**Kick-off: ducted fan quadcopter drone**

Flying clubs want a small quadcopter with ducted fans that members can fly outdoors in dry weather and repair on a club bench. It carries a 150 g camera with its transmitter, which needs a clear view ahead.

We expect to build 20 a year. It is a middle-priced product: cost matters, but not ahead of flying time.

**Targets**
- No larger than 350 x 300 x 110 mm, not counting aerials, battery leads and their plugs.
- No more than 2.8 kg with batteries, without the camera.
- Six minutes of hover on a charge.
- For gusts, 1.5 times the loaded weight in thrust for three seconds.
- A hard landing puts 250 N upward on any one corner, at the outermost point that touches the ground. Nothing may break.
- Batteries change without tools. A damaged fan changes with hand tools and no soldering.

**What it must use**

The clubs hold these parts for their model jets:
- 70 mm fan rotors, twelve blades, 67.8 mm across with a 25 mm hub, in both hands.
- Brushless motors, 28 mm across and 40 mm long, 2600 rpm/V, with a 4 mm shaft. With this rotor each gives 1,450 g of thrust at 56 A from 14.8 V.
- Lithium polymer packs of 14.8 V and 4 Ah, 35 x 42 x 146 mm, 420 g, with EC5 plugs.
- Bench and field leads with XT60 plugs, so the aircraft's power inlet is an XT60.

**Our side**

We are a small model-making workshop. No mould can be paid off at this volume, and one person assembles everything by hand.

**Design reasoning**

**What the brief asks of the air and the structure**

At an estimated 2.49 kg, each fan holds 2.49 x 9.81 / 4 = 6.1 N in hover. Through a 64 mm nozzle (3,217 mm²) the jet leaves at √(6.1 / (1.2 x 0.003217)) = 40 m/s, which is 6.1 x 40 / 2 = 122 W a fan. If about half the battery's power reaches the jets, hover takes 980 W, or 66 A. The camera raises that to 66 x (2.64 / 2.49)^1.5 = 72 A. What the intake grilles cost comes on top, and is to be measured. The structure is sized by the 250 N landing, since full thrust is only 14 N a fan.

**Packs and layout**

1. **Two packs in parallel.** Six minutes at 66 A takes 6.6 Ah, and two packs hold 8. With one pack the aircraft weighs 2.07 kg and draws about 50 A, so it needs 5.0 Ah from 4. A third pack brings it to 2.91 kg, over the limit.

2. **Packs side by side, boards above.** The battery box is 104 x 126 x 54 mm with 3 mm walls. Stacked packs, even on their sides, would add at least 28 mm to a height of 98, past the 110 allowed. The fans stand at ±109 and ±84 mm, outside the box, and the whole measures 312 x 262 mm. It has no legs: it stands on the nacelles and the box.

3. **Corners that come off.** Frame and ducts in one print would be scrapped by one broken duct. Each nacelle is therefore a separate PETG print, bolted to an arm 16 mm thick and 80 high.

**Holding a fan round and true**

4. **A separate shroud inside each nacelle.** The rotor needs a round bore, a motor mount and thin vanes in one datum. A shroud sintered from PA12 gives all of these without a mould. Its 69.4 mm bore leaves a tip gap of 0.8 mm.

5. **One joint clamps both ways.** The nacelle is a slit ring that ends in a fork, 5.8 mm wide, over the arm's 5.2 mm tongue. Two M3 bolts close the fork by 0.6 mm, which shrinks the ring by 0.6 / π = 0.2 mm in diameter and grips the shroud. Two more bolts hold the shroud's ears.

6. **Steel sleeves on the arm bolts.** The bolts stand 52 mm apart and 94 mm from the outer edge of the nacelle's foot. A landing puts 250 x 94 / 52 = 452 N along the arm and 125 N upward on each, 470 N together. On a 4 mm sleeve in the tongue that is 470 / (4 x 5.2) = 23 MPa. The sleeve also takes the bolt's preload, so the plastic can't creep from under it.

7. **Arm strength.** The tongue is weakest at the bolts, where holes and wire notch leave a section modulus of about 4,300 mm³: 250 x 94 / 4,300 = 5.5 MPa. That is well under the 25 MPa or so that PETG holds across its layers, but it leaves out the peaks at the holes' edges, which are to be worked out before the drop test. The frame is printed on its front end, with the layers at 45 degrees to the arms and the battery bays free of support.

**Turning without a rudder**

8. **Yaw from fan torque.** Fans on one diagonal turn counterclockwise, on the other clockwise. Straight vanes would take the swirl out of the air and cancel that torque. Five vanes lean 20 degrees with the swirl and should pass three quarters of it, about 0.06 N m a fan. A 30 % split of thrust then gives 4 x 0.06 x 0.3 = 0.07 N m. This needs shrouds of two hands, which costs no tooling when they are sintered.

**Each fan's drive**

9. **Direct drive, alike on all four axes.** At 22,000 rpm in hover, 122 W of jet at 60 % fan efficiency takes 0.088 N m. The motor gives 3.67 mN m an ampere less 2.5 A: just over 0.15 N m rated at 45 A and 0.19 at 56 A. The lower of the motor's two 684 bearings carries the 14 N of thrust.

10. **Shaft adapter in 7075 aluminium.** Its hexagon drives the rotor, an M6 flanged lock nut clamps it, and two set screws hold the shaft. One lies in a closed flat, so thrust can't draw the adapter off. A hollow spinner leaves room for balancing epoxy.

**Power, heat and wiring**

11. **Board stack on the 30.5 mm pattern.** A four-channel speed controller of 65 A a channel lies on the deck on rubber grommets, with the flight controller above it and the receiver under a small cap. No fan wash reaches them. A 25 mm fan blows aft through a heat sink: 14 W over 0.27 W/K is a rise of about 50 K.

12. **Leads.** EC5 to XT60 adapters and a two-into-one block join the packs to the inlet, whose 10 AWG leads lie in the cooling fan's stream. Pulling the inlet is the main switch. Three 14 AWG wires leave each motor under a strut of the shroud, pass through the nacelle's cheek and end in bullet plugs outside the frame. The tongue's wire notch is open at its tip, so a nacelle slides off with its wires in place.

13. **Camera seat.** The slotted canopy has a flat about 30 mm long ahead of the cap, open to the front. The slots run on through it and take ties. The receiver's aerials come up behind it and lean back to either side; leaning forward, they would stand over the camera.

**Fingers and blades**

14. **A grille over each intake.** The blades turn 8 mm below the rim, within a finger's reach. The grille's rings leave slots of 5.7 mm, 10.6 mm above the blades; ISO 13857 asks for 10 mm behind slots of up to 6. Three screws hold it to bosses on the nacelle. It covers 17 % of the intake, at a cost in thrust and hover time.

**Making**

- Frame, nacelles, canopy, braces, stack cap: printed PETG. Braces and cap are printed flat and solid.
- Shrouds: sintered PA12, axis upright so that the bore comes out round.
- Grilles: sintered PA12, ordered with the shrouds.
- Arm sleeves: turned from 304 tube.
- Shaft adapters: turned from 7075 hexagon bar, with the shaft's seat and rotor's seat cut in one chucking.
- Spinners: turned 6061, anodised.
- Stack posts: sawn 6061 hexagon, drilled and tapped.
- Foam pads: cut from thick sheet.
- Flight controller: four-layer board, made to order.
- Bought: rotors, motors, speed controller, receiver, packs, plugs, heat sink, cooling fan, straps and fasteners. One M3 x 25 bolt serves arms and ears.

**Assembly and service**

1. Melt the inserts into the arms; fit the stack nuts and screws.
2. Fit the speed controller, inlet leads, flight controller, posts and cooling fan.
3. Build each fan: motor into shroud, leads tied to the strut, adapter, rotor, nut, spinner. Balance it to G6.3.
4. Lower the fan into its nacelle, feed its wires out through the cheek and bolt the ears.
5. Slide the nacelle onto its tongue, ream both holes through, fit sleeves and bolts, and pass a 0.25 mm feeler round the blade tips. Then screw on the grille.
6. Join the bullets; fit cap, braces and canopy.
7. Stick in the foam, thread the front strap, slide in the packs from the rear and close the rear strap.

To change a fan, pull three bullets, undo the two arm bolts, push out the sleeves and slide the nacelle off; then take off the grille with its three screws, undo the two ear bolts and lift the fan out. A new nacelle must be reamed to its arm.

**Check against the brief**

- Size: met without the camera, 312 x 262 x 98 mm of the 350 x 300 x 110 allowed. On its seat the camera has 110 - 89 = 21 mm of height; whether yours is lower is for you to confirm.
- Mass: 2.49 kg estimated, to be weighed.
- Six minutes of hover: missed by calculation, and to be tested. It takes 6.6 of 8 Ah bare, but 7.2 Ah with the camera, which leaves only 10 %. These packs should keep a fifth of their charge, so the flight controller is set to call for landing at 6.4 Ah: after 5.8 minutes bare, 5.3 with the camera, less what the grilles and nozzle guards cost.
- Gust thrust: to be tested, with the grilles and nozzle guards on. The current limit is set to 180 A for 3 s. That gives 5.8 x (180 / 224)^(2/3) = 5.0 kg, or 1.9 times the loaded weight.
- Landing: 5.5 MPa in the tongue and 23 MPa at the sleeves by calculation; the whole corner is to be drop-tested.
- Packs without tools: met, by straps and plugs.
- Fan change without soldering: met if the spare is a finished fan, balanced and with its bullets on.
- Camera: met. Its seat is 89 mm up, the highest things ahead of it are the grilles' screws at 87.6 mm, and the aerials lean away behind it.
- Club parts: met. The inlet is an XT60, but misses its steady current, as said below.
- Cost: not costed. The made and bought pieces and the hours of assembly are to be priced before release.

**Trade-offs, and what must change**

- Hover exceeds the XT60's steady 60 A, by 12 A with the camera: missed. Heavy, cooled leads help, but its temperature must be measured. Each pack must get its own XT60 inlet instead of the two-into-one block: 72 / 2 = 36 A each, but two plugs to pull. To be worked out are the second inlet's place on the deck, how four leads meet the speed controller's two pads, and the reach of the packs' leads, the shortest of which has 5 mm to spare.
- After 3 s the limit drops to 80 A, which leaves little for a long climb with the camera, and less behind the grilles. This limit must be worked out afresh for the two inlets.
- The motor may rock on its vanes at a resonance between 17,000 and 31,000 rpm, which includes hover. Balancing has to keep this small. A fan must be run through that range in its nacelle, and its vanes stiffened if it shakes.
- Yaw is gentle, at an estimated 3 rad/s².
- The nozzles start flat on the ground, so take-off from a closed floor is to be tested.
- The grilles' cost in thrust and hover time is to be measured.
- The grilles guard the blades from above only. From below, a finger still reaches them through the nozzle, 58 mm up a gap 18 mm wide, and the spinner's tip can be touched in the grille's eye. ISO 13857 asks for 120 mm behind such a gap, so each nozzle must get a guard, and the eye a cover. The guard's slots may be at most 6 mm wide, since the motor's bell turns only 10 mm above the nozzle's mouth; their cost in thrust is to be worked out. Hands must stay off the fans while the inlet is plugged in, and the aircraft may be lifted only with it unplugged.
- The battery rail has no fuse: missed. Each pack's adapter must get a fuse that carries the full 180 A for 3 s, since one pack feeds all four fans if the other's plug slips off. A fuse makes the adapter longer, so its type and its room are to be worked out together with the inlets.

The model that follows has neither the second inlet nor the fuses yet, nor the nozzle guards and eye covers. These, a smooth run, the pricing and the tests above hold up its release. Is 5.3 minutes with the camera, less what the grilles and nozzle guards cost, enough, since a third pack is too heavy?

design.py (build123d, millimetres) builds the pieces and their assembly, and ends with product, the parts list, where each made piece names the folder of its shop programs. Its other words: bodies: what moves as one, the first standing still; joins: how the copies of a body hold; joints: a tree, each at 0 in the pose drawn; flexible: thin and springy; cables: drawn only; order: each copy with the way it comes from, and how far; show: about six seconds of the product at work; in_place: wound, tied or threaded where it sits; yearly: how many are made in a year; spec: the ratings, loads, sizes and flows of such a product; drives: what moves each axis; tools: tool points with their payload; balances: it walks, flies, swims or balances; tolerances: datums, sizes and fits that matter, by piece. Part 1 of 2:

FILE: design.py
import functools
import math

from build123d import *


# Layout. The battery leads are at the rear (-y).
FAN_X, FAN_Y = 109, 84
HEIGHT = 80  # nacelles and arms
ARM_ANGLE = 45
CORNERS = {"rear left": (-1, -1), "rear right": (1, -1), "front right": (1, 1), "front left": (-1, 1)}
BLADE_ANGLES = (20, 25, 27, 26)
NUT_SIDES = ((-1, -1), (1, 1), (-1, -1), (1, -1))  # the side of each arm on which its lower and its upper nut lie

# M3 fastenings in printed pieces
M3_CLEAR, NUT_POCKET, POCKET_DEPTH = 3.4, 5.7, 2.4
INSERT_D, INSERT_L = 4, 6
LEAD_IN = 0.5

# Nacelle: x points along its arm, toward the frame
FOOT_R, WAIST_R, WAIST_Z, RIM_R, RIM_ROUND = 41, 47, 47, 44.5, 1
EXIT_D = 64
ARM_T, ARM_SEAM, ARM_BACK, ARM_BLEND = 16, 60, 77, 3
TONGUE_T, TONGUE_ROOT, SLIT = 5.2, 48, 1.5
TOE_X, TOE_Z = 41, 70  # below its top the tongue reaches further into the nacelle, and leaves 10 beyond its holes
PUSH_FIT = 0.2
TAKE_UP = 0.6  # the arm bolts close the fork by so much, which draws the slit ring 0.2 tight round the shroud
ARM_BOLT_X, ARM_BOLT_Z = 53, (14, 66)  # M3 x 25, whose ends stand 10 out of their nuts
# A steel sleeve round each arm bolt pins cheeks and tongue together, and takes the bolt's preload once the fork has closed.
ARM_GRIP = ARM_T / 2 - POCKET_DEPTH
ARM_SLEEVE_D, ARM_SLEEVE_BORE, ARM_SLEEVE_L, ARM_SLEEVE_EDGE = 4, 3.2, 2 * ARM_GRIP - TAKE_UP - 0.1, 0.15
ARM_HOLE = ARM_SLEEVE_D + 0.03  # reamed through cheeks and tongue at once
DIMPLE_Z, DIMPLE_D, DIMPLE_DEPTH = 52, 6, 0.5
WIRE_X, WIRE_Z, WIRE_HOLE = 52.5, 28, 11
WIRE_WAY, WIRE_BEND_W = 11, 13  # from the bore to the wire hole
RECESS_D, RECESS_TIP, RECESS_FLOOR, RECESS_FULL, EAR_GRIP = 7, 11, 13, 21, 9.8

# Shroud
BORE, SHROUD_D, LIP_D = 69.4, 72.4, 83  # a tip gap of 0.8, of which sintering, the clamp and run-out may use 0.55
SHROUD_Z = 24  # its lower end
SHROUD_PLAY = 0.4  # round the lip, and where the ears enter their slots
EAR_T, EAR_R, EAR_H, EAR_BOLT_R, EAR_Z = 2.2, 43, 16, 40, 46
# The air leaves the rotor with 26 degrees of swirl. The vanes lean with it and let three quarters pass: 0.06 N m a fan in hover,
# so that a 30 % split of thrust between the diagonals yaws the aircraft with 0.07 N m, or 3 rad/s2.
VANES, VANE_T, VANE_Z, VANE_LEAN = 6, 1.8, (32, 55), 20  # the strut over the leads is one of them
TUBE_D, TUBE_BORE, TUBE_Z = 33, 30, (30, 56)
LAND_W, LAND_L = 3, 6  # the lands in the tube that centre the motor
MOUNT_T, MOUNT_HOLE, COOLING_D, COOLING_R = 3, 9, 4.5, 10
STRUT_W, STRUT_T, STRUT_NOSE, TIE_GROOVE = 7, 4, 3, 0.8

# Motor, a 2840 outrunner with its base up
MOTOR_Z, MOTOR_D, MOTOR_L, BASE_L = 50, 28, 40, 8
MOTOR_HOLES = (16, 19)
LEAD_DROP = 3.2  # where the three leads leave the base, clear of the bell
SHAFT_D, SHAFT_OUT, SHAFT_FLAT, FLAT_L = 4, 11, 0.4, 3.6
BEARING_D, BEARING_W, RING_D = 9, 4, 5.6  # 684
BEARING_TUBE_D = 11
STATOR_D, STATOR_TOP, STATOR_L, SLOTS, TOOTH_T, YOKE_D, SHOE_T = 22.4, -11, 21, 9, 2, 13, 0.9
CAN_T, CAP_T, MAGNETS, MAGNET_T = 1, 4, 6, 1.5
CLIP_T, CLIP_GROOVE, MOTOR_THREAD = 0.6, 3.2, 6
STATOR_END = STATOR_TOP - STATOR_L
MOTOR_TAPS = [(x * MOTOR_HOLES[0] / 2, 0) for x in (1, -1)] + [(0, y * MOTOR_HOLES[1] / 2) for y in (1, -1)]

# Rotor
ROTOR_D, BLADES, BLADE_T = 67.8, 12, 1.1
HUB_D, HUB_TOP = 25, 71
HUB_FOOT_D, HUB_FOOT, WEB_Z, WEB_T, HUB_RECESS, KEY_DEPTH, HUB_PLAY = 30, 57, 63, 4, 22, 4, 0.03
# radius, lead of the leading edge and angle covered in degrees, height of the leading and trailing edges
BLADE_ROWS = ((11.5, 0, 36, 70.5, 58), (19, 4, 33, 70.8, 58.4), (26, 5.5, 31, 71, 59.2), (31, 4.5, 30, 71.4, 60.2), (ROTOR_D / 2, 2, 29, 72, 61))

# Shaft adapter; it stands on the shaft's clip. With rotor, nut and spinner, 19 g overhang the upper bearing by 19,
# which puts the first whirl near 46,000 rpm, 1.4 times the top speed
ADAPTER_Z = MOTOR_Z + CLIP_T
ADAPTER_AF, ADAPTER_L, STEM_D, STEM_L, STEM_THREAD = 10, WEB_Z - ADAPTER_Z, 6, 14, 11.2
ADAPTER_FOOT_D, ADAPTER_FOOT_L = 8, 4.8  # it turns between the motor screws' heads
ADAPTER_BORE_L, ADAPTER_DRILL_L, SET_SCREW_Z = 10.7, 11.3, 7.4
SET_SCREW_ANGLES = (0, 120)  # the first bears in the shaft's flat; together they press the shaft into its bore
TIP_THREAD, TIP_DRILL_L, TAP_DRILL = 7, 8.5, 2.5
ROTOR_NUT_H = 5
DRILL_POINT = 118

# Spinner
SPINNER_H, SPINNER_TIP_D, SPINNER_MID_R = 12.5, 6, 8.7
SPIGOT_D, SPIGOT_L = HUB_RECESS - HUB_PLAY, 3.5
SPINNER_ROOM = ((20, 2.5), (8, 10))  # diameter and height at each end of the hollow cone

# Intake grille: its rings leave slots of 5.7, more than 10 above the blades
GRILLE_RINGS, GRILLE_SPOKES, GRILLE_BAR, GRILLE_BAR_H, GRILLE_LIFT, GRILLE_EYE_R = 5, 9, 1, 3.4, 2.4, 8
GRILLE_SCREW_R, GRILLE_LUG_W, GRILLE_HOLE, GRILLE_PILOT_L = 47, 6.4, 2.6, 12
GRILLE_LUG_R = GRILLE_SCREW_R + GRILLE_LUG_W / 2
GRILLE_SCREWS = [(GRILLE_SCREW_R * math.cos(math.radians(angle)), GRILLE_SCREW_R * math.sin(math.radians(angle))) for angle in (60, 180, 300)]

# Frame
BOX_W, BOX_L, DECK_Z, WALL, BOX_ROUND = 104, 126, 54, 3, 2
BAY_W, BAY_H = (BOX_W - 3 * WALL) / 2, DECK_Z - 2 * WALL
BAYS = (WALL - BOX_W / 2, WALL / 2)  # the left wall of each
RIB_Z, RIB_W, RIB_Y, RIB_RAMP = (12, 34), 4, 47, 13
SILL_DROP, SILL_L = 2, 5  # the lead-in on the floor, under each pack
OPENING_X, GUSSET_T = 41, 4
STRAP_Y, STRAP_Z, STRAP_W, STRAP_T, STRAP_SLOT, SLOT_L = 55, 24, 15, 1.2, 3, 16.4
STRAP_GAP = 24  # between its ends, each of which lies back on it for 44
STRAP_POST_T, STRAP_POST_H = 4, 28
RIB_T = STRAP_POST_T - WALL + STRAP_T
FLOOR_SLOT_W, FLOOR_SLOT_L, FLOOR_SLOT_X, FLOOR_SLOT_Y, ACCESS_D = 16, 38, 28, 38, 8
CANOPY_SCREW = 68  # along the arm

# Braces and canopy: the outline is a superellipse, and the dome falls to it in a square and a fourth power
DOME_A, DOME_B, DOME_N, DOME_TOP, DOME_DROP, DOME_FULL = 81, 58, 2.7, 98, 14.4, 0.45
BRACE_T, BRACE_INNER = 2.6, 50.5
CANOPY_T = 5
WAIST_X, WAIST_ROUND, SPOT_Z, SPOT_D = 51.5, 10, 86.6, 6
VENTS, VENT_PITCH, VENT_L, VENT_W, VENT_ROUND = 11, 9.5, 86, 4.5, 0.6
FLAT_Z, FLAT_T, FLAT_W, FLAT_FLARE, EDGE_ROUND = 89, 4, (26, 42), 3, 1.2
TIE_BAR_T, TIE_BAR_H = 3, 5

# Board stack on the 30.5 x 30.5 M3 pattern
STACK = 30.5
CAP_W, CAP_L, CAP_TOP, CAP_THICK, CAP_VENT_L, M2_CLEAR = 40, 35, 96.5, 3, 27, 2.3
AERIAL_X, AERIAL_Y, AERIAL_HOLE, LUG_W, LUG_L = (-2, 6), 19, 2, 14, 4.5
AERIAL_TIPS = ((-16, 12, 113), (20, 12, 113))  # back and aside, clear of the camera
BOARD_T, BOARD_HOLE, GROMMET_D, GROMMET_LIP, SPACER_L, NUT_H = 1.6, 4, 6.5, 1.5, 12, 2.4
COLLAR_D, COLLAR_H, HEAD_POCKET_D, HEAD_POCKET_H, COLLAR_WEB = 11, 2, 6.4, 2, 2
ESC_W, ESC_L, MOSFET_H, FC_W, FC_ROUND = 44, 46, 1, 40, 4
PHASE_PAD_Y, PAD_L = (10, 6, 2), 4.5
POST_AF, POST_M3, POST_M2, POST_RUN_OUT = 6, 5.2, 5.7, 1
GROMMET_H = BOARD_T + 2 * GROMMET_LIP
STACK_HEAD_Z = DECK_Z - WALL + HEAD_POCKET_H
STACK_NUT_Z = STACK_HEAD_Z + COLLAR_WEB
ESC_Z = STACK_NUT_Z + NUT_H + GROMMET_LIP
FC_Z = ESC_Z + GROMMET_H + SPACER_L
POST_Z = FC_Z + BOARD_T + GROMMET_LIP
POST_L = CAP_TOP - CAP_THICK - POST_Z
CAPACITOR_D, CAPACITOR_L, CAPACITOR_AT = 10, 20, (-14, -28.5)
ESC_PLUG_X, RECEIVER_PLUG_X, SH_PITCH, SH_H, SH_L = -4.5, 6.5, 1, 3, 4.3  # JST SH
RECEIVER_X, RECEIVER_HOLES, LEDGE_T = 1.25, 20, 1  # it hangs under the cap on two screws, whose heads lie in the front slot
RECEIVER_W, RECEIVER_L, RECEIVER_H, RECEIVER_EDGE = 25, 18, 4, 2.5
RECEIVER_Z = CAP_TOP - CAP_THICK - RECEIVER_H
RECEIVER_SCREWS = [(RECEIVER_X + x * RECEIVER_HOLES / 2, VENT_PITCH) for x in (-1, 1)]

# Cooling. No wash from the ducts reaches the speed controller, which loses 14 W in hover. A small fan blows aft through a heat sink on its
# MOSFETs and on over the inlet's leads: 0.27 W/K with the board, a rise of about 50 K
SINK_W, SINK_L, SINK_H, SINK_BASE, FINS, FIN_T, THERMAL_PAD_T = 32, 22, 12, 2, 11, 1, 0.5
SINK_Z = ESC_Z + BOARD_T + MOSFET_H + THERMAL_PAD_T
COOLER_W, COOLER_T, COOLER_HOLES, COOLER_HOLE, COOLER_HUB, COOLER_BLADES = 25, 10, 20, 2.8, 12, 7  # a 2510 fan
COOLER_Y, COOLER_SILL, COOLER_LUG_W, COOLER_LUG_T, COOLER_PILOT = 30.5, 1.5, 6, 6.5, 1.9
COOLER_Z = DECK_Z + COOLER_SILL + COOLER_W / 2
COOLER_SCREWS = [(x * COOLER_HOLES / 2, COOLER_Z - COOLER_HOLES / 2) for x in (-1, 1)]

# Packs, each against the ribs on the left of its bay
PACK_W, PACK_H, PACK_ROUND, SLEEVE_T = 35, 42, 3, 0.4
LEAD_Z, BALANCE_LEAD_Z = 9.5, 13
PACK_L = 146
PACK_X = [wall + RIB_T + PACK_W / 2 for wall in BAYS]
LOOP_W, LOOP_H, LOOP_GAP = 4, 8, 1.5
FOAM_L, FOAM_OUT, FOAM_FOOT, FOLD_FOOT = 25, 8, 18, 32
# Soft open-cell foam, modulus 0.05 MPa. Only its three ridges press on a pack, which slides with about 20 N
FOAM_PLAY, FOAM_SQUEEZE, RIDGE_PITCH, RIDGE_RISE = 0.5, 2, 20, 7
REAR_FOAM_Y = FOAM_L - FOAM_OUT - BOX_L / 2
FRONT_FOAM_Y = 46

# Plugs
XT60_W, XT60_T, XT60_PITCH, XT60_NOSE, XT60_COLLAR, XT60_SHELL, XT60_PIN = 16, 8, 7.2, 8, 2.5, 1, 3.5
EC5_W, EC5_T, EC5_L, EC5_PITCH, EC5_NOSE = 20, 10, 27, 10, 7
ADAPTER_SLEEVE_L, BLOCK_L, BLOCK_NECK_L, INLET_L = 24, 15, 10, 22
XH_PITCH, XH_WAYS, XH_T, XH_NOSE, CLIP_L, CLIP_W, CLIP_H = 2.5, 5, 4.5, 5, 14, 17, 7
EC5_SHELL, PLUG_GRIP, XT60_KEY = 1.2, 0.03, 2.4
SOCKET_PITCH = EC5_T + 0.8
BULLET_D, BULLET_L = 5, 18
SUPPLY_WIRE, PACK_WIRE, PHASE_WIRE = 5, 4.2, 3.4  # 10, 12 and 14 AWG silicone
SUPPLY_PAD_W = SUPPLY_WIRE + 0.6
SUPPLY_Z = ESC_Z + BOARD_T + SUPPLY_WIRE / 2 + 0.3
TIE_Y, TIE_W, TIE_T, TIE_HEAD, SADDLE_L, TUNNEL_W, TUNNEL_H = -27.5, 2.5, 1, 4.5, 7, 3.4, 2

# A motor's three leads leave its base, bend down under the strut and level off into the nacelle
LEAD_SLOPE, LEAD_BEND, BUNCH_TOP, BUNCH_BOTTOM = 55, 12.3, 2.7, 3.8
LEAD_EXIT = Pos(MOTOR_D / 2, 0, MOTOR_Z - LEAD_DROP)
LEAD_KNEE = LEAD_EXIT * Pos(0, 0, -LEAD_BEND) * Rot(0, LEAD_SLOPE, 0) * Pos(0, 0, LEAD_BEND)
LEAD_RUN = (MOTOR_Z - LEAD_DROP - WIRE_Z - 2 * LEAD_BEND * (1 - math.cos(math.radians(LEAD_SLOPE)))) / math.sin(math.radians(LEAD_SLOPE))
LEAD_LEVEL = LEAD_KNEE * Pos(LEAD_RUN, 0, LEAD_BEND) * Rot(0, -LEAD_SLOPE, 0) * Pos(0, 0, -LEAD_BEND)
LEAD_TIE = LEAD_KNEE * Pos(TIE_W, 0, 0)

RED, BLUE = "#d8381e", "#2f55c8"
WHITE, BLACK, YELLOW = "#f2f2f2 plastic", "#121316 plastic", "#f0b445 plastic"

BOTTOM = (Align.CENTER, Align.CENTER, Align.MIN)
TOP = (Align.CENTER, Align.CENTER, Align.MAX)
ARMS = [Location((x * FAN_X, y * FAN_Y, 0), (0, 0, math.degrees(math.atan2(-y * math.sin(math.radians(ARM_ANGLE)), -x * math.cos(math.radians(ARM_ANGLE)))))) for x, y in CORNERS.values()]
STACK_HOLES = [(x * STACK / 2, y * STACK / 2) for x, y in CORNERS.values()]


def on_arm(along, across):
    """A point of the front right arm, in plan."""
    p = (ARMS[2] * Pos(along, across)).position
    return p.X, p.Y


def rim_y(x):
    """The front edge of the canopy."""
    return DOME_B * (1 - (abs(x) / DOME_A) ** DOME_N) ** (1 / DOME_N)


def point_depth(d):
    """The height of a drill's point."""
    return d / 2 / math.tan(math.radians(DRILL_POINT / 2))


ARM_TIP, ARM_HEEL = on_arm(ARM_SEAM, ARM_T / 2), on_arm(ARM_SEAM, -ARM_T / 2)
BACK_OUT, BACK_IN = on_arm(ARM_BACK, ARM_T / 2), on_arm(ARM_BACK, -ARM_T / 2)
RIM_POINTS = [(-ARM_TIP[0], ARM_TIP[1]), *((x, rim_y(x)) for x in range(-60, 61, 15)), ARM_TIP]
BRACE_EDGE = [BACK_OUT, BACK_IN, (BACK_IN[0] - 2, BRACE_INNER - 4), (OPENING_X, BRACE_INNER)]
CANOPY_HOLES = [(x * on_arm(CANOPY_SCREW, 0)[0], y * on_arm(CANOPY_SCREW, 0)[1]) for x, y in CORNERS.values()]


def flipped(points, x=1, y=1):
    return [(x * p[0], y * p[1]) for p in points]


def across(x, y, z):
    """A sketch plane square to y."""
    return Plane((x, y, z), x_dir=(1, 0, 0), z_dir=(0, 1 if y >= 0 else -1, 0))


# ---------------------------------------------------------------- airframe

def toe(play):
    """The hidden part of the tongue, from the side; its top slopes at 45 degrees."""
    rise = TONGUE_ROOT + LEAD_IN - TOE_X
    return [(x + play, z) for x, z in ((TOE_X, 0), (ARM_BOLT_X, 0), (ARM_BOLT_X, TOE_Z + rise), (TOE_X + rise, TOE_Z + rise), (TOE_X, TOE_Z))]


def make_nacelle():
    seat_r, lip_r = SHROUD_D / 2, (LIP_D + SHROUD_PLAY) / 2
    lip_t = (SHROUD_D - BORE) / 2 + SHROUD_PLAY
    with BuildPart() as nacelle:
        with BuildSketch(Plane.XZ):
            with BuildLine():
                ThreePointArc((FOOT_R, 0), (WAIST_R, WAIST_Z), (RIM_R, HEIGHT))
                Polyline((RIM_R, HEIGHT), (0, HEIGHT), (0, 0), (FOOT_R, 0))
            make_face()
        revolve(axis=Axis.Z, revolution_arc=360)
        # cheeks, blended into the barrel
        with Locations((ARM_SEAM / 2, 0, 0)):
            Box(ARM_SEAM, ARM_T, HEIGHT, align=BOTTOM)
        fillet([e for e in nacelle.edges() if abs(abs(e.center().Y) - ARM_T / 2) < 0.01 and e.geom_type != GeomType.LINE], ARM_BLEND)
        fillet([e for e in nacelle.edges().group_by(Axis.Z)[-1] if e.center().X < ARM_SEAM - 1], RIM_ROUND)
        # bosses for the grille's screws, sloped below so that they print without support
        with BuildSketch(Plane.XZ):
            root, low = RIM_R - 0.3, HEIGHT - GRILLE_PILOT_L - 1
            Polygon((root, low - GRILLE_LUG_R + root), (GRILLE_LUG_R, low), (GRILLE_LUG_R, HEIGHT), (root, HEIGHT), align=None)
        boss = extrude(amount=GRILLE_LUG_W / 2, both=True, mode=Mode.PRIVATE)
        with PolarLocations(0, 3, start_angle=60):
            add(boss)
        with Locations(*[(x, y, HEIGHT) for x, y in GRILLE_SCREWS]):
            Hole(COOLER_PILOT / 2, GRILLE_PILOT_L)
        # nozzle, shroud seat and lip seat
        with BuildSketch(Plane.XZ):
            Polygon((0, 0), (EXIT_D / 2, 0), (BORE / 2, SHROUD_Z), (seat_r, SHROUD_Z), (seat_r, HEIGHT - lip_t - lip_r + seat_r), (lip_r, HEIGHT - lip_t), (lip_r, HEIGHT), (0, HEIGHT), align=None)
        revolve(axis=Axis.Z, mode=Mode.SUBTRACT)
        # slit, and the fork for the frame's tongue
        fork = (TONGUE_T + TAKE_UP) / 2
        half = [(0, SLIT / 2), (TONGUE_ROOT, SLIT / 2), (TONGUE_ROOT, fork), (ARM_SEAM - LEAD_IN, fork), (ARM_SEAM, fork + LEAD_IN)]
        with BuildSketch():
            Polygon(*flipped(half, y=-1), *half[::-1], align=None)
        extrude(amount=HEIGHT, mode=Mode.SUBTRACT)
        with BuildSketch(Plane.XZ):
            Polygon(*toe(0), align=None)
        extrude(amount=fork, both=True, mode=Mode.SUBTRACT)
        # slots for the shroud's ears, which close in to a push fit
        seat = (EAR_T + PUSH_FIT) / 2
        slot = [(seat, EAR_Z - EAR_H / 2 - SHROUD_PLAY), (seat, EAR_Z + EAR_H / 2), ((EAR_T + SHROUD_PLAY) / 2, EAR_Z + EAR_H), ((EAR_T + SHROUD_PLAY) / 2, HEIGHT)]
        with BuildSketch(Plane.XZ):
            Polygon(*slot, *flipped(slot, x=-1)[::-1], align=None)
        extrude(amount=EAR_R + SHROUD_PLAY / 2, both=True, mode=Mode.SUBTRACT)
        # ear bolts: a teardrop recess and a nut pocket at each end
        for side in (1, -1):
            with BuildSketch(Plane.YZ.offset(side * RECESS_FLOOR)):
                with Locations((EAR_BOLT_R, EAR_Z), (-EAR_BOLT_R, EAR_Z)):
                    Circle(RECESS_D / 2)
            extrude(amount=side * WAIST_R, mode=Mode.SUBTRACT)
            with BuildSketch(across(0, side * EAR_BOLT_R, EAR_Z)):
                with BuildLine():
                    flank = RECESS_D / 2 + 0.1
                    TangentArc((RECESS_FULL, flank), (RECESS_TIP, LEAD_IN), tangent=(-1, 0))
                    TangentArc((RECESS_FULL, -flank), (RECESS_TIP, -LEAD_IN), tangent=(-1, 0))
                    Line((RECESS_TIP, LEAD_IN), (RECESS_TIP, -LEAD_IN))
                    Polyline((RECESS_FULL, flank), (WAIST_R, flank), (WAIST_R, -flank), (RECESS_FULL, -flank))
                make_face()
                mirror(about=Plane.YZ)
            extrude(amount=WAIST_R - EAR_BOLT_R, mode=Mode.SUBTRACT)
            with BuildSketch(Plane.YZ.offset(side * EAR_GRIP)):
                with Locations((EAR_BOLT_R, EAR_Z), (-EAR_BOLT_R, EAR_Z)):
                    RegularPolygon(NUT_POCKET / 2, 6, major_radius=False, rotation=30)
            extrude(amount=side * (RECESS_FLOOR - EAR_GRIP), mode=Mode.SUBTRACT)
        with BuildSketch(Plane.YZ):
            with Locations((EAR_BOLT_R, EAR_Z), (-EAR_BOLT_R, EAR_Z)):
                Circle(M3_CLEAR / 2)
        extrude(amount=RECESS_FLOOR, both=True, mode=Mode.SUBTRACT)
        # arm bolts, which go in from either side, and the wire hole
        for side in (1, -1):
            with BuildSketch(*[across(ARM_BOLT_X, side * ARM_T / 2, z) for z in ARM_BOLT_Z]):
                RegularPolygon(NUT_POCKET / 2, 6, major_radius=False, rotation=30)
            extrude(amount=-POCKET_DEPTH, mode=Mode.SUBTRACT)
            with BuildSketch(across(ARM_BOLT_X, side * ARM_T / 2, DIMPLE_Z)):
                Circle(DIMPLE_D / 2)
            extrude(amount=-DIMPLE_DEPTH, mode=Mode.SUBTRACT)
        with BuildSketch(Plane.XZ):
            with Locations(*[(ARM_BOLT_X, z) for z in ARM_BOLT_Z]):
                Circle(ARM_HOLE / 2)
            with Locations((WIRE_X, WIRE_Z)):
                Circle(WIRE_HOLE / 2)
        extrude(amount=ARM_T, both=True, mode=Mode.SUBTRACT)
        with BuildSketch(Plane.YZ.offset(BORE / 2 - WALL)):
            with Locations((0, WIRE_Z)):
                RectangleRounded(WIRE_BEND_W, WIRE_WAY, WALL)
        extrude(amount=WIRE_X - BORE / 2 + WALL, mode=Mode.SUBTRACT)
    return nacelle.part


def make_frame():
    with BuildPart() as gusset:  # the wall from an arm to the end opening; it leans out from the deck
        with BuildSketch(Plane.XY.offset(DECK_Z)) as plan:
            with BuildLine():
                heel_x = ARM_HEEL[0] - 1
                ThreePointArc((OPENING_X, rim_y(OPENING_X)), (BOX_W / 2, rim_y(BOX_W / 2)), (heel_x, ARM_HEEL[1] - 1))
                Polyline((heel_x, ARM_HEEL[1] - 1), *BRACE_EDGE[1:], (OPENING_X, rim_y(OPENING_X)))
            make_face()
            fillet(plan.vertices().group_by(Axis.X)[0], GUSSET_T / 3)
        extrude(amount=HEIGHT - DECK_Z)
        with BuildSketch(Plane.XZ):
            Polygon((BOX_W / 2 - BOX_ROUND, DECK_Z), (BOX_W, DECK_Z), (BOX_W, HEIGHT), (ARM_HEEL[0], HEIGHT), align=None)
        extrude(amount=-BOX_L, mode=Mode.SUBTRACT)
        mirror(about=Plane.YZ)
        mirror(about=Plane.XZ)
    with BuildPart() as tongue_toe:
        with BuildSketch(Plane.XZ):
            Polygon(*toe(2 * PUSH_FIT), align=None)
        extrude(amount=TONGUE_T / 2, both=True)
        chamfer(tongue_toe.edges().filter_by(Axis.Z).group_by(Axis.X)[0], LEAD_IN)
    with BuildPart() as frame:
        with BuildSketch(Plane.XZ):
            with Locations((0, DECK_Z / 2)):
                RectangleRounded(BOX_W, DECK_Z, BOX_ROUND)
        extrude(amount=BOX_L / 2, both=True)
        # arms: full height at their ends, and up to the deck where they meet the box
        with BuildSketch() as roots:
            Rectangle(BOX_W, 2 * ARM_HEEL[1] + 2 * GUSSET_T)
            with Locations(*[arm * Pos(ARM_SEAM + LEAD_IN, 0) for arm in ARMS]):
                Rectangle(2 * ARM_T, ARM_T, align=(Align.MIN, Align.CENTER))
            fillet([v for v in roots.vertices() if abs(abs(v.X) - BOX_W / 2) < 0.01 and abs(v.Y) < ARM_HEEL[1]], ARM_BLEND / 2)
            Rectangle(BOX_W - 2 * BOX_ROUND, BOX_L, mode=Mode.SUBTRACT)
        extrude(amount=DECK_Z)
        tip = TONGUE_ROOT + PUSH_FIT
        half = [(tip, TONGUE_T / 2 - LEAD_IN), (tip + LEAD_IN, TONGUE_T / 2), (ARM_SEAM, TONGUE_T / 2), (ARM_SEAM, ARM_T / 2 - LEAD_IN), (ARM_SEAM + LEAD_IN, ARM_T / 2), (ARM_BACK, ARM_T / 2)]
        with BuildSketch():
            with Locations(*ARMS):
                Polygon(*flipped(half, y=-1), *half[::-1], align=None)
        extrude(amount=HEIGHT)
        with Locations(*ARMS):
            add(tongue_toe)
        add(gusset)
        fillet([e for e in frame.edges().filter_by(GeomType.LINE) if min(e.bounding_box().size) > GUSSET_T], LEAD_IN)  # where each gusset leans into its arm
        # battery bays
        with BuildSketch(Plane.XZ):
            with Locations((0, DECK_Z / 2)), GridLocations(BAY_W + WALL, 0, 2, 1):
                RectangleRounded(BAY_W, BAY_H, BOX_ROUND / 2)
        extrude(amount=BOX_L / 2, both=True, mode=Mode.SUBTRACT)
        # ramped guide ribs on the left of each bay keep the left pack clear of the strap's loop, and the floor's edge leads each pack in
        with BuildSketch(*[Plane.XY.offset(z) for z in RIB_Z]):
            with Locations(*[(x, 0) for x in BAYS]):
                Polygon((0, -RIB_Y - RIB_RAMP), (RIB_T, -RIB_Y), (RIB_T, RIB_Y), (0, RIB_Y + RIB_RAMP), align=None)
        extrude(amount=RIB_W / 2, both=True)
        with BuildSketch(*[Plane.YZ.offset(x) for x in PACK_X]):
            Polygon((-BOX_L / 2, WALL - SILL_DROP), (SILL_L - BOX_L / 2, WALL), (-BOX_L / 2, WALL), align=None)
        extrude(amount=PACK_W / 2, both=True, mode=Mode.SUBTRACT)
        # strap slots; the wall is thicker round each, since the post behind it takes the strap's pull
        sides = (Plane.YZ.offset(BOX_W / 2 - STRAP_POST_T), Plane.YZ.offset(-BOX_W / 2))
        with BuildSketch(*sides):
            with Locations((STRAP_Y, STRAP_Z), (-STRAP_Y, STRAP_Z)):
                Rectangle(BOX_L - 2 * STRAP_Y, STRAP_POST_H)
        extrude(amount=STRAP_POST_T)
        with BuildSketch(*sides):
            with Locations((STRAP_Y, STRAP_Z), (-STRAP_Y, STRAP_Z)):
                RectangleRounded(STRAP_SLOT, SLOT_L, LEAD_IN)
        extrude(amount=STRAP_POST_T, mode=Mode.SUBTRACT)
        # the saddle to which the inlet's leads are tied
        with BuildSketch(Plane.YZ):
            with Locations((TIE_Y, DECK_Z)):
                Rectangle(SADDLE_L, SUPPLY_Z - SUPPLY_WIRE / 2 - DECK_Z, align=(Align.CENTER, Align.MIN))
                Rectangle(TUNNEL_W, TUNNEL_H, align=(Align.CENTER, Align.MIN), mode=Mode.SUBTRACT)
        extrude(amount=(XT60_PITCH + SUPPLY_WIRE) / 2, both=True)
        # two lugs carry the cooling fan
        with BuildSketch(*[Plane.YZ.offset(x) for x, _ in COOLER_SCREWS]):
            with Locations((COOLER_Y - COOLER_LUG_T, DECK_Z)):
                Rectangle(COOLER_LUG_T, COOLER_SCREWS[0][1] + COOLER_LUG_W / 2 - DECK_Z, align=Align.MIN)
                Rectangle(COOLER_LUG_T + COOLER_T, COOLER_SILL, align=Align.MIN)
        extrude(amount=COOLER_LUG_W / 2, both=True)
        with BuildSketch(*[across(x, COOLER_Y, z) for x, z in COOLER_SCREWS]):
            Circle(COOLER_PILOT / 2)
        extrude(amount=-COOLER_LUG_T, mode=Mode.SUBTRACT)
        # cooling slots in the floor, pointed so that they print without support, and holes for the driver under the stack screws
        with BuildSketch() as slots:
            side = [(FLOOR_SLOT_W / 2, (FLOOR_SLOT_W - FLOOR_SLOT_L) / 2), (FLOOR_SLOT_W / 2, (FLOOR_SLOT_L - FLOOR_SLOT_W) / 2), (0, FLOOR_SLOT_L / 2)]
            with GridLocations(2 * FLOOR_SLOT_X, 2 * FLOOR_SLOT_Y, 2, 2):
                Polygon(*side, *flipped(side, -1, -1), align=None)
            fillet(slots.vertices(), BOX_ROUND)
            with Locations(*STACK_HOLES):
                Circle(ACCESS_D / 2)
        extrude(amount=WALL, mode=Mode.SUBTRACT)
        # collars hold the stack's nuts, and pockets sink its screws' heads into the bays' roof, out of the packs' reach
        with Locations(*[(x, y, DECK_Z) for x, y in STACK_HOLES]):
            Cylinder(COLLAR_D / 2, STACK_NUT_Z + COLLAR_H - DECK_Z, align=BOTTOM)
        with BuildSketch(Plane.XY.offset(STACK_NUT_Z)):
            with Locations(*STACK_HOLES):
                RegularPolygon(NUT_POCKET / 2, 6, major_radius=False, rotation=30)
        extrude(amount=COLLAR_H, mode=Mode.SUBTRACT)
        with Locations(*[Location((x, y, DECK_Z - WALL), (180, 0, 0)) for x, y in STACK_HOLES]):
            CounterBoreHole(M3_CLEAR / 2, HEAD_POCKET_D / 2, HEAD_POCKET_H, HEAD_POCKET_H + COLLAR_WEB)
        with Locations(*[(x, y, HEIGHT) for x, y in CANOPY_HOLES]):
            Hole(INSERT_D / 2, INSERT_L + 2)
        # bolt holes and the wire notch in each tongue
        with BuildSketch(*[Plane(arm * Plane.XZ.location) for arm in ARMS]):
            with Locations(*[(ARM_BOLT_X, z) for z in ARM_BOLT_Z]):
                Circle(ARM_HOLE / 2)
            with Locations((WIRE_X - WIRE_HOLE, WIRE_Z)):
                SlotOverall(3 * WIRE_HOLE, WIRE_HOLE)
        extrude(amount=TONGUE_T, both=True, mode=Mode.SUBTRACT)
    return frame.part


def make_arm_sleeve():
    with BuildPart() as sleeve:
        add(ring(ARM_SLEEVE_D, ARM_SLEEVE_BORE, ARM_SLEEVE_L))
        chamfer(sleeve.edges().filter_by(GeomType.CIRCLE).group_by(SortBy.RADIUS)[-1].sort_by(Axis.Z)[-1], ARM_SLEEVE_EDGE)
    return sleeve.part


def make_brace():
    """Ties two arms together at the top, and carries one foot of the canopy."""
    with BuildPart() as brace:
        with BuildSketch():
            with BuildLine():
                Spline(*RIM_POINTS)
                Polyline(RIM_POINTS[-1], *BRACE_EDGE, *flipped(BRACE_EDGE, x=-1)[::-1], RIM_POINTS[0])
            make_face()
            with Locations(*CANOPY_HOLES[2:]):
                Circle(M3_CLEAR / 2, mode=Mode.SUBTRACT)
        extrude(amount=BRACE_T)
    return brace.part


def dome(lowered):
    """All that lies under the canopy's crown, lowered by so much. The crown is one Bezier patch that reaches past the outline."""
    past = 1.1
    square, fourth = (1, 0, -1 / 3, 0, 1), (1, -1, 1, -1, 1)
    poles = [(past * (k / 2 - 1), DOME_DROP * ((1 - DOME_FULL) * past ** 2 * square[k] + DOME_FULL * past ** 4 * fourth[k])) for k in range(5)]
    crown = Face.make_bezier_surface([[(u * DOME_A, v * DOME_B, DOME_TOP - lowered - drop_x - drop_y) for v, drop_y in poles] for u, drop_x in poles])
    return Solid.extrude(crown, (0, 0, -2 * DOME_DROP))


def make_canopy():
    foot = HEIGHT + BRACE_T
    flat = [(FLAT_W[0] / 2, CAP_L / 2), (FLAT_W[1] / 2, DOME_B)]
    crown, hollow = dome(0), dome(CANOPY_T)
    with BuildPart() as room:
        with BuildSketch(Plane.XY.offset(HEIGHT)):
            edge = [(DOME_A - 2, BACK_OUT[1]), *BRACE_EDGE]
            Polygon(*edge, *flipped(edge, x=-1)[::-1], *flipped(edge, -1, -1), *flipped(edge, y=-1)[::-1], align=None)
        extrude(amount=DOME_TOP - HEIGHT)
        add(hollow, mode=Mode.INTERSECT)
        with BuildSketch(Plane.XY.offset(FLAT_Z - FLAT_T)):
            under = [(x + FLAT_T, y) for x, y in flat]
            Polygon(*under, *flipped(under, x=-1)[::-1], align=None)
        extrude(amount=DOME_TOP - HEIGHT, mode=Mode.SUBTRACT)
    with BuildPart() as canopy:
        with BuildSketch(Plane.XY.offset(foot)) as plan:
            waist_y = ARM_TIP[1] - (ARM_TIP[0] - WAIST_X) * math.tan(math.radians(ARM_ANGLE))
            with BuildLine():
                for way in (1, -1):
                    Spline(*flipped(RIM_POINTS, y=way))
                    Polyline(*flipped([ARM_TIP, (WAIST_X, waist_y), (WAIST_X, -waist_y), (ARM_TIP[0], -ARM_TIP[1])], x=way))
            make_face()
            fillet([v for v in plan.vertices() if abs(abs(v.X) - WAIST_X) < 0.01], WAIST_ROUND)
        extrude(amount=DOME_TOP)
        add(crown, mode=Mode.INTERSECT)
        fillet([e for e in canopy.faces().sort_by(Axis.Z)[-1].edges() if abs(e.center().X) > WAIST_X - 1], EDGE_ROUND)
        add(room, mode=Mode.SUBTRACT)
        # vents, with rounded upper edges
        with BuildSketch(Plane.XY.offset(foot)):
            with GridLocations(0, VENT_PITCH, 1, VENTS):
                SlotOverall(VENT_L, VENT_W)
        extrude(amount=DOME_TOP, mode=Mode.SUBTRACT)
        fillet([edge for vent in canopy.faces().sort_by(SortBy.AREA)[-1].inner_wires() for edge in vent.edges()], VENT_ROUND)
        # the flat for a camera or video transmitter, between sloping walls
        for z, flare in ((FLAT_Z, 0), (DOME_TOP, FLAT_FLARE)):
            with BuildSketch(Plane.XY.offset(z)):
                side = [(x + flare, y) for x, y in flat]
                Polygon(*side, *flipped(side, x=-1)[::-1], align=None)
        loft(ruled=True, mode=Mode.SUBTRACT)
        # a bar under each side of the window ties the cut ribs to the whole ones
        with Locations((0, 0, FLAT_Z)), GridLocations(CAP_W + 1 + TIE_BAR_T, 0, 2, 1):
            Box(TIE_BAR_T, 5 * VENT_PITCH + 2, TIE_BAR_H, align=BOTTOM)
        # the window for the stack cap, and screw holes with their spot faces
        with BuildSketch(Plane.XY.offset(foot)):
            Rectangle(CAP_W + 1, CAP_L + 1)
            with Locations((sum(AERIAL_X) / 2, CAP_L / 2)):
                Rectangle(LUG_W + 1, 2 * LUG_L + 1)
            with Locations(*CANOPY_HOLES):
                Circle(M3_CLEAR / 2)
        extrude(amount=DOME_TOP, mode=Mode.SUBTRACT)
        with Locations(*[(x, y, SPOT_Z) for x, y in CANOPY_HOLES]):
            Cylinder(SPOT_D / 2, CANOPY_T, align=BOTTOM, mode=Mode.SUBTRACT)
    return canopy.part


def make_stack_cap():
    with BuildPart() as cap:
        with BuildSketch():
            RectangleRounded(CAP_W, CAP_L, 1)
            with Locations((sum(AERIAL_X) / 2, CAP_L / 2)):
                RectangleRounded(LUG_W, 2 * LUG_L, 1)
            with GridLocations(0, VENT_PITCH, 1, 3):
                SlotOverall(CAP_VENT_L, VENT_W, mode=Mode.SUBTRACT)
            with Locations(*STACK_HOLES):
                Circle(M2_CLEAR / 2, mode=Mode.SUBTRACT)
            with Locations(*[(x, AERIAL_Y) for x in AERIAL_X]):
                Circle(AERIAL_HOLE / 2, mode=Mode.SUBTRACT)
        extrude(amount=CAP_THICK)
        # ledges in the front slot for the receiver's screws
        with BuildSketch():
            with Locations(*RECEIVER_SCREWS):
                Rectangle(VENT_W + 1, VENT_W + 1)
                Circle(M2_CLEAR / 2, mode=Mode.SUBTRACT)
        extrude(amount=LEDGE_T)
    return cap.part


# ---------------------------------------------------------------- fan

@functools.cache
def make_shroud():
    """For a counterclockwise rotor. Sintered in one piece with its lip, vanes, motor tube and ears."""
    lip = (LIP_D - BORE) / 2
    wall = (SHROUD_D - BORE) / 2
    spokes = [Rot(0, 0, 360 * k / VANES) for k in range(1, VANES)]
    with BuildPart() as shroud:
        # the strut that shields the motor's leads from the jet, with a groove for their tie
        with BuildLine() as way:
            TangentArc(LEAD_EXIT.position, LEAD_KNEE.position, tangent=(1, 0, 0))
            Line(LEAD_KNEE.position, (LEAD_KNEE * Pos(2 * LEAD_RUN, 0, 0)).position)
        with BuildSketch(Plane(LEAD_EXIT * Plane.YZ.location)) as section:
            with Locations((0, BUNCH_TOP)):
                Rectangle(STRUT_W, STRUT_T, align=(Align.CENTER, Align.MIN))
            fillet(section.vertices().group_by(Axis.Y)[-1], STRUT_NOSE)
        sweep(path=way.line)
        with Locations(LEAD_TIE * Pos(0, 0, BUNCH_TOP + STRUT_T - TIE_GROOVE)):
            Box(TIE_W + LEAD_IN, 2 * STRUT_W, STRUT_T, align=BOTTOM, mode=Mode.SUBTRACT)
        add(ring(BORE + wall, TUBE_BORE + wall, HEIGHT), mode=Mode.INTERSECT)
        # vanes
        with BuildSketch(Plane.YZ.offset(TUBE_BORE / 2)):
            with Locations((0, sum(VANE_Z) / 2)):
                SlotOverall(VANE_Z[1] - VANE_Z[0], VANE_T, rotation=90 + VANE_LEAN)
        vane = extrude(amount=(BORE + wall - TUBE_BORE) / 2, mode=Mode.PRIVATE)
        with Locations(*spokes):
            add(vane)
        with BuildSketch(Plane.XZ):
            with BuildLine():
                RadiusArc((BORE / 2, HEIGHT - lip), (LIP_D / 2, HEIGHT), lip)
                Line((LIP_D / 2, HEIGHT), (LIP_D / 2, HEIGHT - wall))
                RadiusArc((SHROUD_D / 2, HEIGHT - lip), (LIP_D / 2, HEIGHT - wall), lip - wall)
                Polyline((SHROUD_D / 2, HEIGHT - lip), (SHROUD_D / 2, SHROUD_Z + LEAD_IN), (SHROUD_D / 2 - LEAD_IN, SHROUD_Z), (BORE / 2, SHROUD_Z), (BORE / 2, HEIGHT - lip))
            make_face()
            with Locations((TUBE_BORE / 2, TUBE_Z[0])):
                Rectangle((TUBE_D - TUBE_BORE) / 2, TUBE_Z[1] - TUBE_Z[0], align=Align.MIN)
            with Locations((MOUNT_HOLE / 2, MOTOR_Z)):
                Rectangle((TUBE_D - MOUNT_HOLE) / 2, MOUNT_T, align=Align.MIN)
        revolve(axis=Axis.Z)
        # narrow lands with a lead-in grip the motor's base and centre it
        with BuildSketch(Plane.XZ):
            Polygon((MOTOR_D / 2, MOTOR_Z), (MOTOR_D / 2, MOTOR_Z - LAND_L), ((TUBE_BORE + wall) / 2, MOTOR_Z - 2 * LAND_L), ((TUBE_BORE + wall) / 2, MOTOR_Z), align=None)
        land = extrude(amount=LAND_W / 2, both=True, mode=Mode.PRIVATE)
        with Locations(*spokes):
            add(land)
        # ears
        with BuildSketch(Plane.YZ):
            ear = [(BORE / 2 + wall / 2, EAR_Z - EAR_H / 2), (EAR_R - 2, EAR_Z - EAR_H / 2), (EAR_R, EAR_Z - EAR_H / 2 + 2), (EAR_R, EAR_Z + EAR_H / 2), (BORE / 2 + wall / 2, EAR_Z + EAR_H)]
            Polygon(*ear, align=None)
            with Locations((EAR_BOLT_R, EAR_Z)):
                Circle(M3_CLEAR / 2, mode=Mode.SUBTRACT)
            mirror(about=Plane.YZ)
        extrude(amount=EAR_T / 2, both=True)
        # four motor screws on the 16 x 19 pattern, and cooling holes over the motor's own
        with BuildSketch(Plane.XY.offset(MOTOR_Z)):
            with Locations(*MOTOR_TAPS):
                Circle(M3_CLEAR / 2)
            with PolarLocations(COOLING_R, 4, start_angle=45):
                Circle(COOLING_D / 2)
        extrude(amount=MOUNT_T, mode=Mode.SUBTRACT)
        # notches for the phase wires, open at the bottom
        for start, top in ((MOTOR_D / 2 - 1, MOTOR_Z - LEAD_DROP + BUNCH_TOP + 0.2), (BORE / 2 - WALL, WIRE_Z + WIRE_HOLE / 2 + 1)):
            with BuildSketch(Plane.YZ.offset(start)):
                with Locations((0, top)):
                    RectangleRounded(WIRE_WAY, MOTOR_Z / 2, 2, align=(Align.CENTER, Align.MAX))
            extrude(amount=2 * WALL, mode=Mode.SUBTRACT)
    return shroud.part


def make_mirrored_shroud():
    """For a clockwise rotor."""
    with BuildPart() as shroud:
        add(mirror(make_shroud(), about=Plane.XZ, mode=Mode.PRIVATE))
    return shroud.part


def blade_section(r, lead, span, top, bottom):
    """A cambered section on the cylinder of radius r, for a rotor that turns counterclockwise."""
    chord, drop = r * math.radians(span), top - bottom
    length = math.hypot(chord, drop)

    def point(t, side):
        off = -0.06 * length * 4 * t * (1 - t) + side * BLADE_T / 2 * (0.45 + 0.55 * math.sin(math.pi * t))
        angle = math.radians(lead) + (-chord * t + off * drop / length) / r
        return Vector(r * math.cos(angle), r * math.sin(angle), top - drop * t - off * chord / length)

    under, over = ([point(k / 4, side) for k in range(5)] for side in (1, -1))
    return Wire([Edge.make_spline(under), Edge.make_line(under[-1], over[-1]), Edge.make_spline(over[::-1]), Edge.make_line(over[0], under[0])])


@functools.cache
def make_rotor_ccw():
    sections = [blade_section(*row) for row in BLADE_ROWS]
    blade = Solid(Shell([*Shell.make_loft(sections).faces(), Face.make_surface(sections[0]), Face.make_surface(sections[-1])]))
    with BuildPart() as rotor:
        with Locations((0, 0, HUB_FOOT)):
            Cone(HUB_FOOT_D / 2, HUB_D / 2, HUB_TOP - HUB_FOOT, align=BOTTOM)
        with PolarLocations(0, BLADES):
            add(blade)
        with Locations((0, 0, WEB_Z + WEB_T)):
            Cylinder(HUB_RECESS / 2, HUB_TOP, align=BOTTOM, mode=Mode.SUBTRACT)
        with BuildSketch(Plane.XY.offset(WEB_Z)):
            Circle(HUB_D / 2)
            Circle(ADAPTER_AF / 2 + 2.5, mode=Mode.SUBTRACT)
            RegularPolygon(ADAPTER_AF / 2 + 0.05, 6, major_radius=False, rotation=30)
        extrude(amount=HUB_FOOT - WEB_Z, mode=Mode.SUBTRACT)
        with Locations((0, 0, WEB_Z - KEY_DEPTH)):
            Cylinder(HUB_D / 2, KEY_DEPTH, align=TOP, mode=Mode.SUBTRACT)
        with Locations((0, 0, HUB_TOP)):
            Hole((STEM_D + HUB_PLAY) / 2, HUB_TOP - HUB_FOOT)
    return rotor.part


def make_rotor_cw():
    with BuildPart() as rotor:
        add(mirror(make_rotor_ccw(), about=Plane.XZ, mode=Mode.PRIVATE))
    return rotor.part


def make_shaft_adapter():
    """Its hexagon keys the rotor; z = 0 is its lower face."""
    top, drill = ADAPTER_L + STEM_L, SHAFT_D - 0.2
    with BuildPart() as adapter:
        with BuildSketch():
            RegularPolygon(ADAPTER_AF / 2, 6, major_radius=False)
        extrude(amount=ADAPTER_L)
        with Locations((0, 0, ADAPTER_L)):
            Cylinder(STEM_D / 2, STEM_L, align=BOTTOM)
        chamfer(adapter.edges().group_by(Axis.Z)[-1], LEAD_IN + 0.1)
        with BuildSketch(Plane.XZ):
            # round foot, reamed seat for the 4 mm shaft, M3 for the spinner's screw, and lead-ins on the hexagon's corners
            with Locations((ADAPTER_FOOT_D / 2, 0)):
                Rectangle(ADAPTER_AF, ADAPTER_FOOT_L, align=Align.MIN)
            Polygon((0, 0), (SHAFT_D / 2 + 0.3, 0), (SHAFT_D / 2, 0.3), (SHAFT_D / 2, ADAPTER_BORE_L), (drill / 2, ADAPTER_BORE_L), (drill / 2, ADAPTER_DRILL_L), (0, ADAPTER_DRILL_L + point_depth(drill)), align=None)
            Polygon((0, top), (0, top - TIP_DRILL_L - point_depth(TAP_DRILL)), (TAP_DRILL / 2, top - TIP_DRILL_L), (TAP_DRILL / 2, top - TIP_THREAD), (1.5, top - TIP_THREAD), (1.5, top), align=None)
            Polygon((ADAPTER_AF / 2 + 0.1, ADAPTER_L), (ADAPTER_AF / 2 + 1.1, ADAPTER_L - 1), (ADAPTER_AF / 2 + 1.1, ADAPTER_L), align=None)
        revolve(axis=Axis.Z, mode=Mode.SUBTRACT)
        with Locations(*[Pos(0, 0, SET_SCREW_Z) * Rot(0, 0, angle) * Rot(90, 0, 0) for angle in SET_SCREW_ANGLES]):
            Cylinder(1.5, ADAPTER_AF, align=BOTTOM, mode=Mode.SUBTRACT)
    return adapter.part


def make_spinner():
    """A thin cone, whose room takes the balancing weight; z = 0 is the face that sits on the rotor's hub."""
    (wide, wide_h), (narrow, narrow_h) = SPINNER_ROOM
    with BuildPart() as spinner:
        with BuildSketch(Plane.XZ):
            with BuildLine():
                ThreePointArc((HUB_D / 2, 0), (SPINNER_MID_R, SPINNER_H / 2), (SPINNER_TIP_D / 2, SPINNER_H))
                Polyline((SPINNER_TIP_D / 2, SPINNER_H), (M3_CLEAR / 2, SPINNER_H), (M3_CLEAR / 2, narrow_h), (narrow / 2, narrow_h), (wide / 2, wide_h), (wide / 2, -SPIGOT_L),
                         (SPIGOT_D / 2 - LEAD_IN, -SPIGOT_L), (SPIGOT_D / 2, LEAD_IN - SPIGOT_L), (SPIGOT_D / 2, 0), (HUB_D / 2, 0))
            make_face()
        revolve(axis=Axis.Z)
    return spinner.part


def make_grille():
    """Keeps fingers off the blades; z = 0 is the face that sits on the nacelle's rim."""
    rim_r, middle = (LIP_D + SHROUD_PLAY) / 2, GRILLE_LIFT + GRILLE_BAR_H / 2
    pitch = (rim_r - GRILLE_EYE_R) / GRILLE_RINGS
    w, h, bevel = GRILLE_BAR / 2, GRILLE_BAR_H / 2 - 0.4, 0.3
    with BuildPart() as grille:
        # rim, with a lug over each boss of the nacelle
        with BuildSketch():
            Circle(RIM_R - RIM_ROUND)
            with PolarLocations(rim_r, 3, start_angle=60):
                Rectangle(GRILLE_LUG_R - rim_r, GRILLE_LUG_W, align=(Align.MIN, Align.CENTER))
            Circle(rim_r, mode=Mode.SUBTRACT)
            with Locations(*GRILLE_SCREWS):
                Circle(GRILLE_HOLE / 2, mode=Mode.SUBTRACT)
        extrude(amount=GRILLE_LIFT + GRILLE_BAR_H)
        with BuildSketch(Plane.YZ.offset(GRILLE_EYE_R + w)):
            with Locations((0, middle)):
                Rectangle(GRILLE_BAR, GRILLE_BAR_H)
        spoke = extrude(amount=rim_r - GRILLE_EYE_R, mode=Mode.PRIVATE)
        with PolarLocations(0, GRILLE_SPOKES, start_angle=60):
            add(spoke)
        # rings, bevelled to let the air past
        with BuildSketch(Plane.XZ):
            side = [(w - bevel, -h), (w, bevel - h), (w, h - bevel), (w - bevel, h)]
            with Locations(*[(GRILLE_EYE_R + w + k * pitch, middle) for k in range(GRILLE_RINGS)]):
                Polygon(*side, *flipped(side, x=-1)[::-1], align=None)
        revolve(axis=Axis.Z)
    return grille.part


# ---------------------------------------------------------------- motor: z = 0 is its mounting face


def make_motor_base():
    with BuildPart() as base:
        Cylinder(MOTOR_D / 2, BASE_L, align=TOP)
        chamfer(base.edges().group_by(Axis.Z)[-1], LEAD_IN)
        Cylinder(BEARING_TUBE_D / 2, -STATOR_END, align=TOP)
        Hole(BEARING_D / 2 - 0.8)
        with Locations((0, 0, 0), (0, 0, STATOR_END + BEARING_W)):
            Cylinder(BEARING_D / 2, BEARING_W, align=TOP, mode=Mode.SUBTRACT)
        with Locations(*MOTOR_TAPS):
            Hole(1.5, MOTOR_THREAD)
        with PolarLocations(COOLING_R, 4, start_angle=45):
            Hole(2.5)
    return base.part


def make_motor_stator():
    with BuildPart() as stator:
        with BuildSketch(Plane.XY.offset(STATOR_END)):
            Circle(STATOR_D / 2)
            Circle(STATOR_D / 2 - SHOE_T, mode=Mode.SUBTRACT)
            with PolarLocations(STATOR_D / 2, SLOTS, start_angle=180 / SLOTS):
                Rectangle(3 * SHOE_T, TOOTH_T, mode=Mode.SUBTRACT)
            Circle(YOKE_D / 2)
            with PolarLocations(0, SLOTS):
                Rectangle((STATOR_D - SHOE_T) / 2, TOOTH_T, align=(Align.MIN, Align.CENTER))
            Circle(BEARING_TUBE_D / 2, mode=Mode.SUBTRACT)
        extrude(amount=STATOR_L)
    return stator.part


def make_motor_winding():
    inner, outer, build = YOKE_D / 2 + 0.1, STATOR_D / 2 - SHOE_T - 0.3, 1.2
    with BuildPart() as coil:
        with BuildSketch(Plane.YZ.offset(inner)):
            with Locations((0, STATOR_TOP - STATOR_L / 2)):
                RectangleRounded(TOOTH_T + 2 * build, STATOR_L + 3 * build, build)
                Rectangle(TOOTH_T, STATOR_L, mode=Mode.SUBTRACT)
        extrude(amount=outer - inner)
    with BuildPart() as winding:
        with PolarLocations(0, SLOTS):
            add(coil.part)
        with BuildSketch(Plane.XY.offset(STATOR_TOP + build)):  # the links between the coils
            Circle(inner + 2 * build)
            Circle(inner + build / 2, mode=Mode.SUBTRACT)
        extrude(amount=build)
    return winding.part


def make_motor_bell():
    can, top = MOTOR_D / 2, -BASE_L - 0.5
    with BuildPart() as bell:
        with BuildSketch(Plane.XZ):
            floor = CAP_T - MOTOR_L
            Polygon((SHAFT_D / 2, -MOTOR_L), (can - 3, -MOTOR_L), (can, floor - 1), (can, top), (can - CAN_T, top), (can - CAN_T, floor), (SHAFT_D, floor), (RING_D / 2, STATOR_END - 1), (RING_D / 2, STATOR_END), (SHAFT_D / 2, STATOR_END), align=None)
        revolve(axis=Axis.Z)
        with PolarLocations(can / 2 + 1, MAGNETS):
            Hole(2.5)
    return bell.part


def make_motor_magnet():
    with BuildPart() as magnet:
        with BuildSketch(Plane.XZ):
            with Locations((MOTOR_D / 2 - CAN_T, STATOR_TOP)):
                Rectangle(MAGNET_T, STATOR_L, align=Align.MAX)
        revolve(axis=Axis.Z, revolution_arc=300 / MAGNETS)
    return magnet.part


def make_motor_shaft():
    with BuildPart() as shaft:
        with Locations((0, 0, SHAFT_OUT)):
            Cylinder(SHAFT_D / 2, MOTOR_L + SHAFT_OUT, align=TOP)
        chamfer(shaft.edges().filter_by(GeomType.CIRCLE), 0.3)
        with BuildSketch():  # groove for the E-clip
            Circle(SHAFT_D)
            Circle(CLIP_GROOVE / 2, mode=Mode.SUBTRACT)
        extrude(amount=CLIP_T + 0.05, mode=Mode.SUBTRACT)
        # the flat stops short of the end, so that its shoulder catches the set screw against the rotor's thrust
        with Locations((SHAFT_D / 2 - SHAFT_FLAT, 0, CLIP_T + SET_SCREW_Z)):
            Box(SHAFT_D, SHAFT_D, FLAT_L, align=(Align.MIN, Align.CENTER, Align.CENTER), mode=Mode.SUBTRACT)
    return shaft.part


def ring(outside, bore, height):
    """A washer, spacer or bearing ring that stands on z = 0."""
    with BuildPart() as part:
        with BuildSketch():
            Circle(outside / 2)
            Circle(bore / 2, mode=Mode.SUBTRACT)
        extrude(amount=height)
    return part.part


def make_bearing_outer_ring():
    """A shielded 684, its balls and shields drawn as part of this ring"""
    return ring(BEARING_D, RING_D + 0.1, BEARING_W)


def make_bearing_inner_ring():
    return ring(RING_D, SHAFT_D, BEARING_W)


def make_motor_clip():
    with BuildPart() as clip:
        add(ring(RING_D + 1, CLIP_GROOVE, CLIP_T))
        Box(RING_D, CLIP_GROOVE - 0.5, 2 * CLIP_T, align=(Align.MIN, Align.CENTER, Align.CENTER), mode=Mode.SUBTRACT)
    return clip.part

# ---------------------------------------------------------------- boards

def make_flight_controller():
    with BuildPart() as board:
        with BuildSketch():
            RectangleRounded(FC_W, FC_W, FC_ROUND)
            with Locations(*STACK_HOLES):
                Circle(BOARD_HOLE / 2, mode=Mode.SUBTRACT)
        extrude(amount=BOARD_T)
    return board.part


def make_speed_controller():
    """Four bridges of six MOSFETs on one board, each with its processor."""
    with BuildPart() as board:
        with BuildSketch():
            RectangleRounded(ESC_W, ESC_L, FC_ROUND)
            with Locations(*STACK_HOLES):
                Circle(BOARD_HOLE / 2, mode=Mode.SUBTRACT)
        extrude(amount=BOARD_T)
        with BuildSketch(Plane.XY.offset(BOARD_T)):
            with GridLocations(21, 0, 2, 1), GridLocations(6, 3.8, 2, 6):
                Rectangle(5, 3.2)
            with GridLocations(0, 3.8, 1, 6):  # ceramic capacitors
                Rectangle(3.2, 2.5)
        extrude(amount=MOSFET_H)
        with BuildSketch():
            with GridLocations(16, 12, 2, 2):
                Rectangle(5, 5)
        extrude(amount=-1)
    return board.part


def solder_pad(wire):
    with BuildPart() as pad:
        Box(PAD_L, wire, wire, align=(Align.MAX, Align.CENTER, Align.MIN))
        fillet(pad.edges().group_by(Axis.Z)[-1].sort_by(Axis.X)[:3], wire / 3)
    return pad.part


def make_phase_pad():
    return solder_pad(PHASE_WIRE)


def make_supply_pad():
    return solder_pad(SUPPLY_PAD_W)


def make_signal_socket():
    """JST SH, eight ways, with its plug in; y = 0 is the face where the wires leave."""
    with BuildPart() as socket:
        Box(10 * SH_PITCH, SH_L, SH_H, align=(Align.CENTER, Align.MAX, Align.MIN))
    return socket.part


def make_grommet():
    with BuildPart() as grommet:
        add(ring(GROMMET_D, 3, GROMMET_H))
        chamfer(grommet.edges().filter_by(GeomType.CIRCLE).group_by(SortBy.RADIUS)[-1], LEAD_IN)
        with Locations((0, 0, GROMMET_LIP)):
            add(ring(2 * GROMMET_D, BOARD_HOLE, BOARD_T), mode=Mode.SUBTRACT)
    return grommet.part


def make_stack_spacer():
    return ring(6, 3.2, SPACER_L)


def make_stack_post():
    with BuildPart() as post:
        with BuildSketch():
            RegularPolygon(POST_AF / 2, 6, major_radius=False)
        extrude(amount=POST_L)
        with BuildSketch(Plane.XZ):
            for d, core, deep, end, way in ((3, TAP_DRILL, POST_M3, 0, 1), (2, 1.6, POST_M2, POST_L, -1)):
                drilled = deep + POST_RUN_OUT
                hole = [(0, 0), (d / 2, 0), (d / 2, deep), (core / 2, deep), (core / 2, drilled), (0, drilled + point_depth(core))]
                Polygon(*[(r, end + way * z) for r, z in hole][::way], align=None)
        revolve(axis=Axis.Z, mode=Mode.SUBTRACT)
    return post.part


def make_capacitor():
    """Lies along -x from its sealed end."""
    with BuildPart() as can:
        with BuildSketch(Plane.YZ):
            Circle(CAPACITOR_D / 2)
        extrude(amount=-CAPACITOR_L)
        fillet(can.edges().filter_by(GeomType.CIRCLE), 0.8)
    return can.part


def make_receiver():
    """Its origin lies between its two screw holes, on its underside."""
    with BuildPart() as receiver:
        with BuildSketch():
            with Locations((0, RECEIVER_EDGE)):
                RectangleRounded(RECEIVER_W, RECEIVER_L, 1, align=(Align.CENTER, Align.MAX))
            with GridLocations(RECEIVER_HOLES, 0, 2, 1):
                Circle(M2_CLEAR / 2, mode=Mode.SUBTRACT)
        extrude(amount=RECEIVER_H)
    return receiver.part


def make_thermal_pad():
    with BuildPart() as pad:
        Box(SINK_W, SINK_L, THERMAL_PAD_T, align=TOP)
    return pad.part


def make_heat_sink():
    with BuildPart() as sink:
        Box(SINK_W, SINK_L, SINK_BASE, align=BOTTOM)
        with GridLocations((SINK_W - FIN_T) / (FINS - 1), 0, FINS, 1):
            Box(FIN_T, SINK_L, SINK_H, align=BOTTOM)
    return sink.part
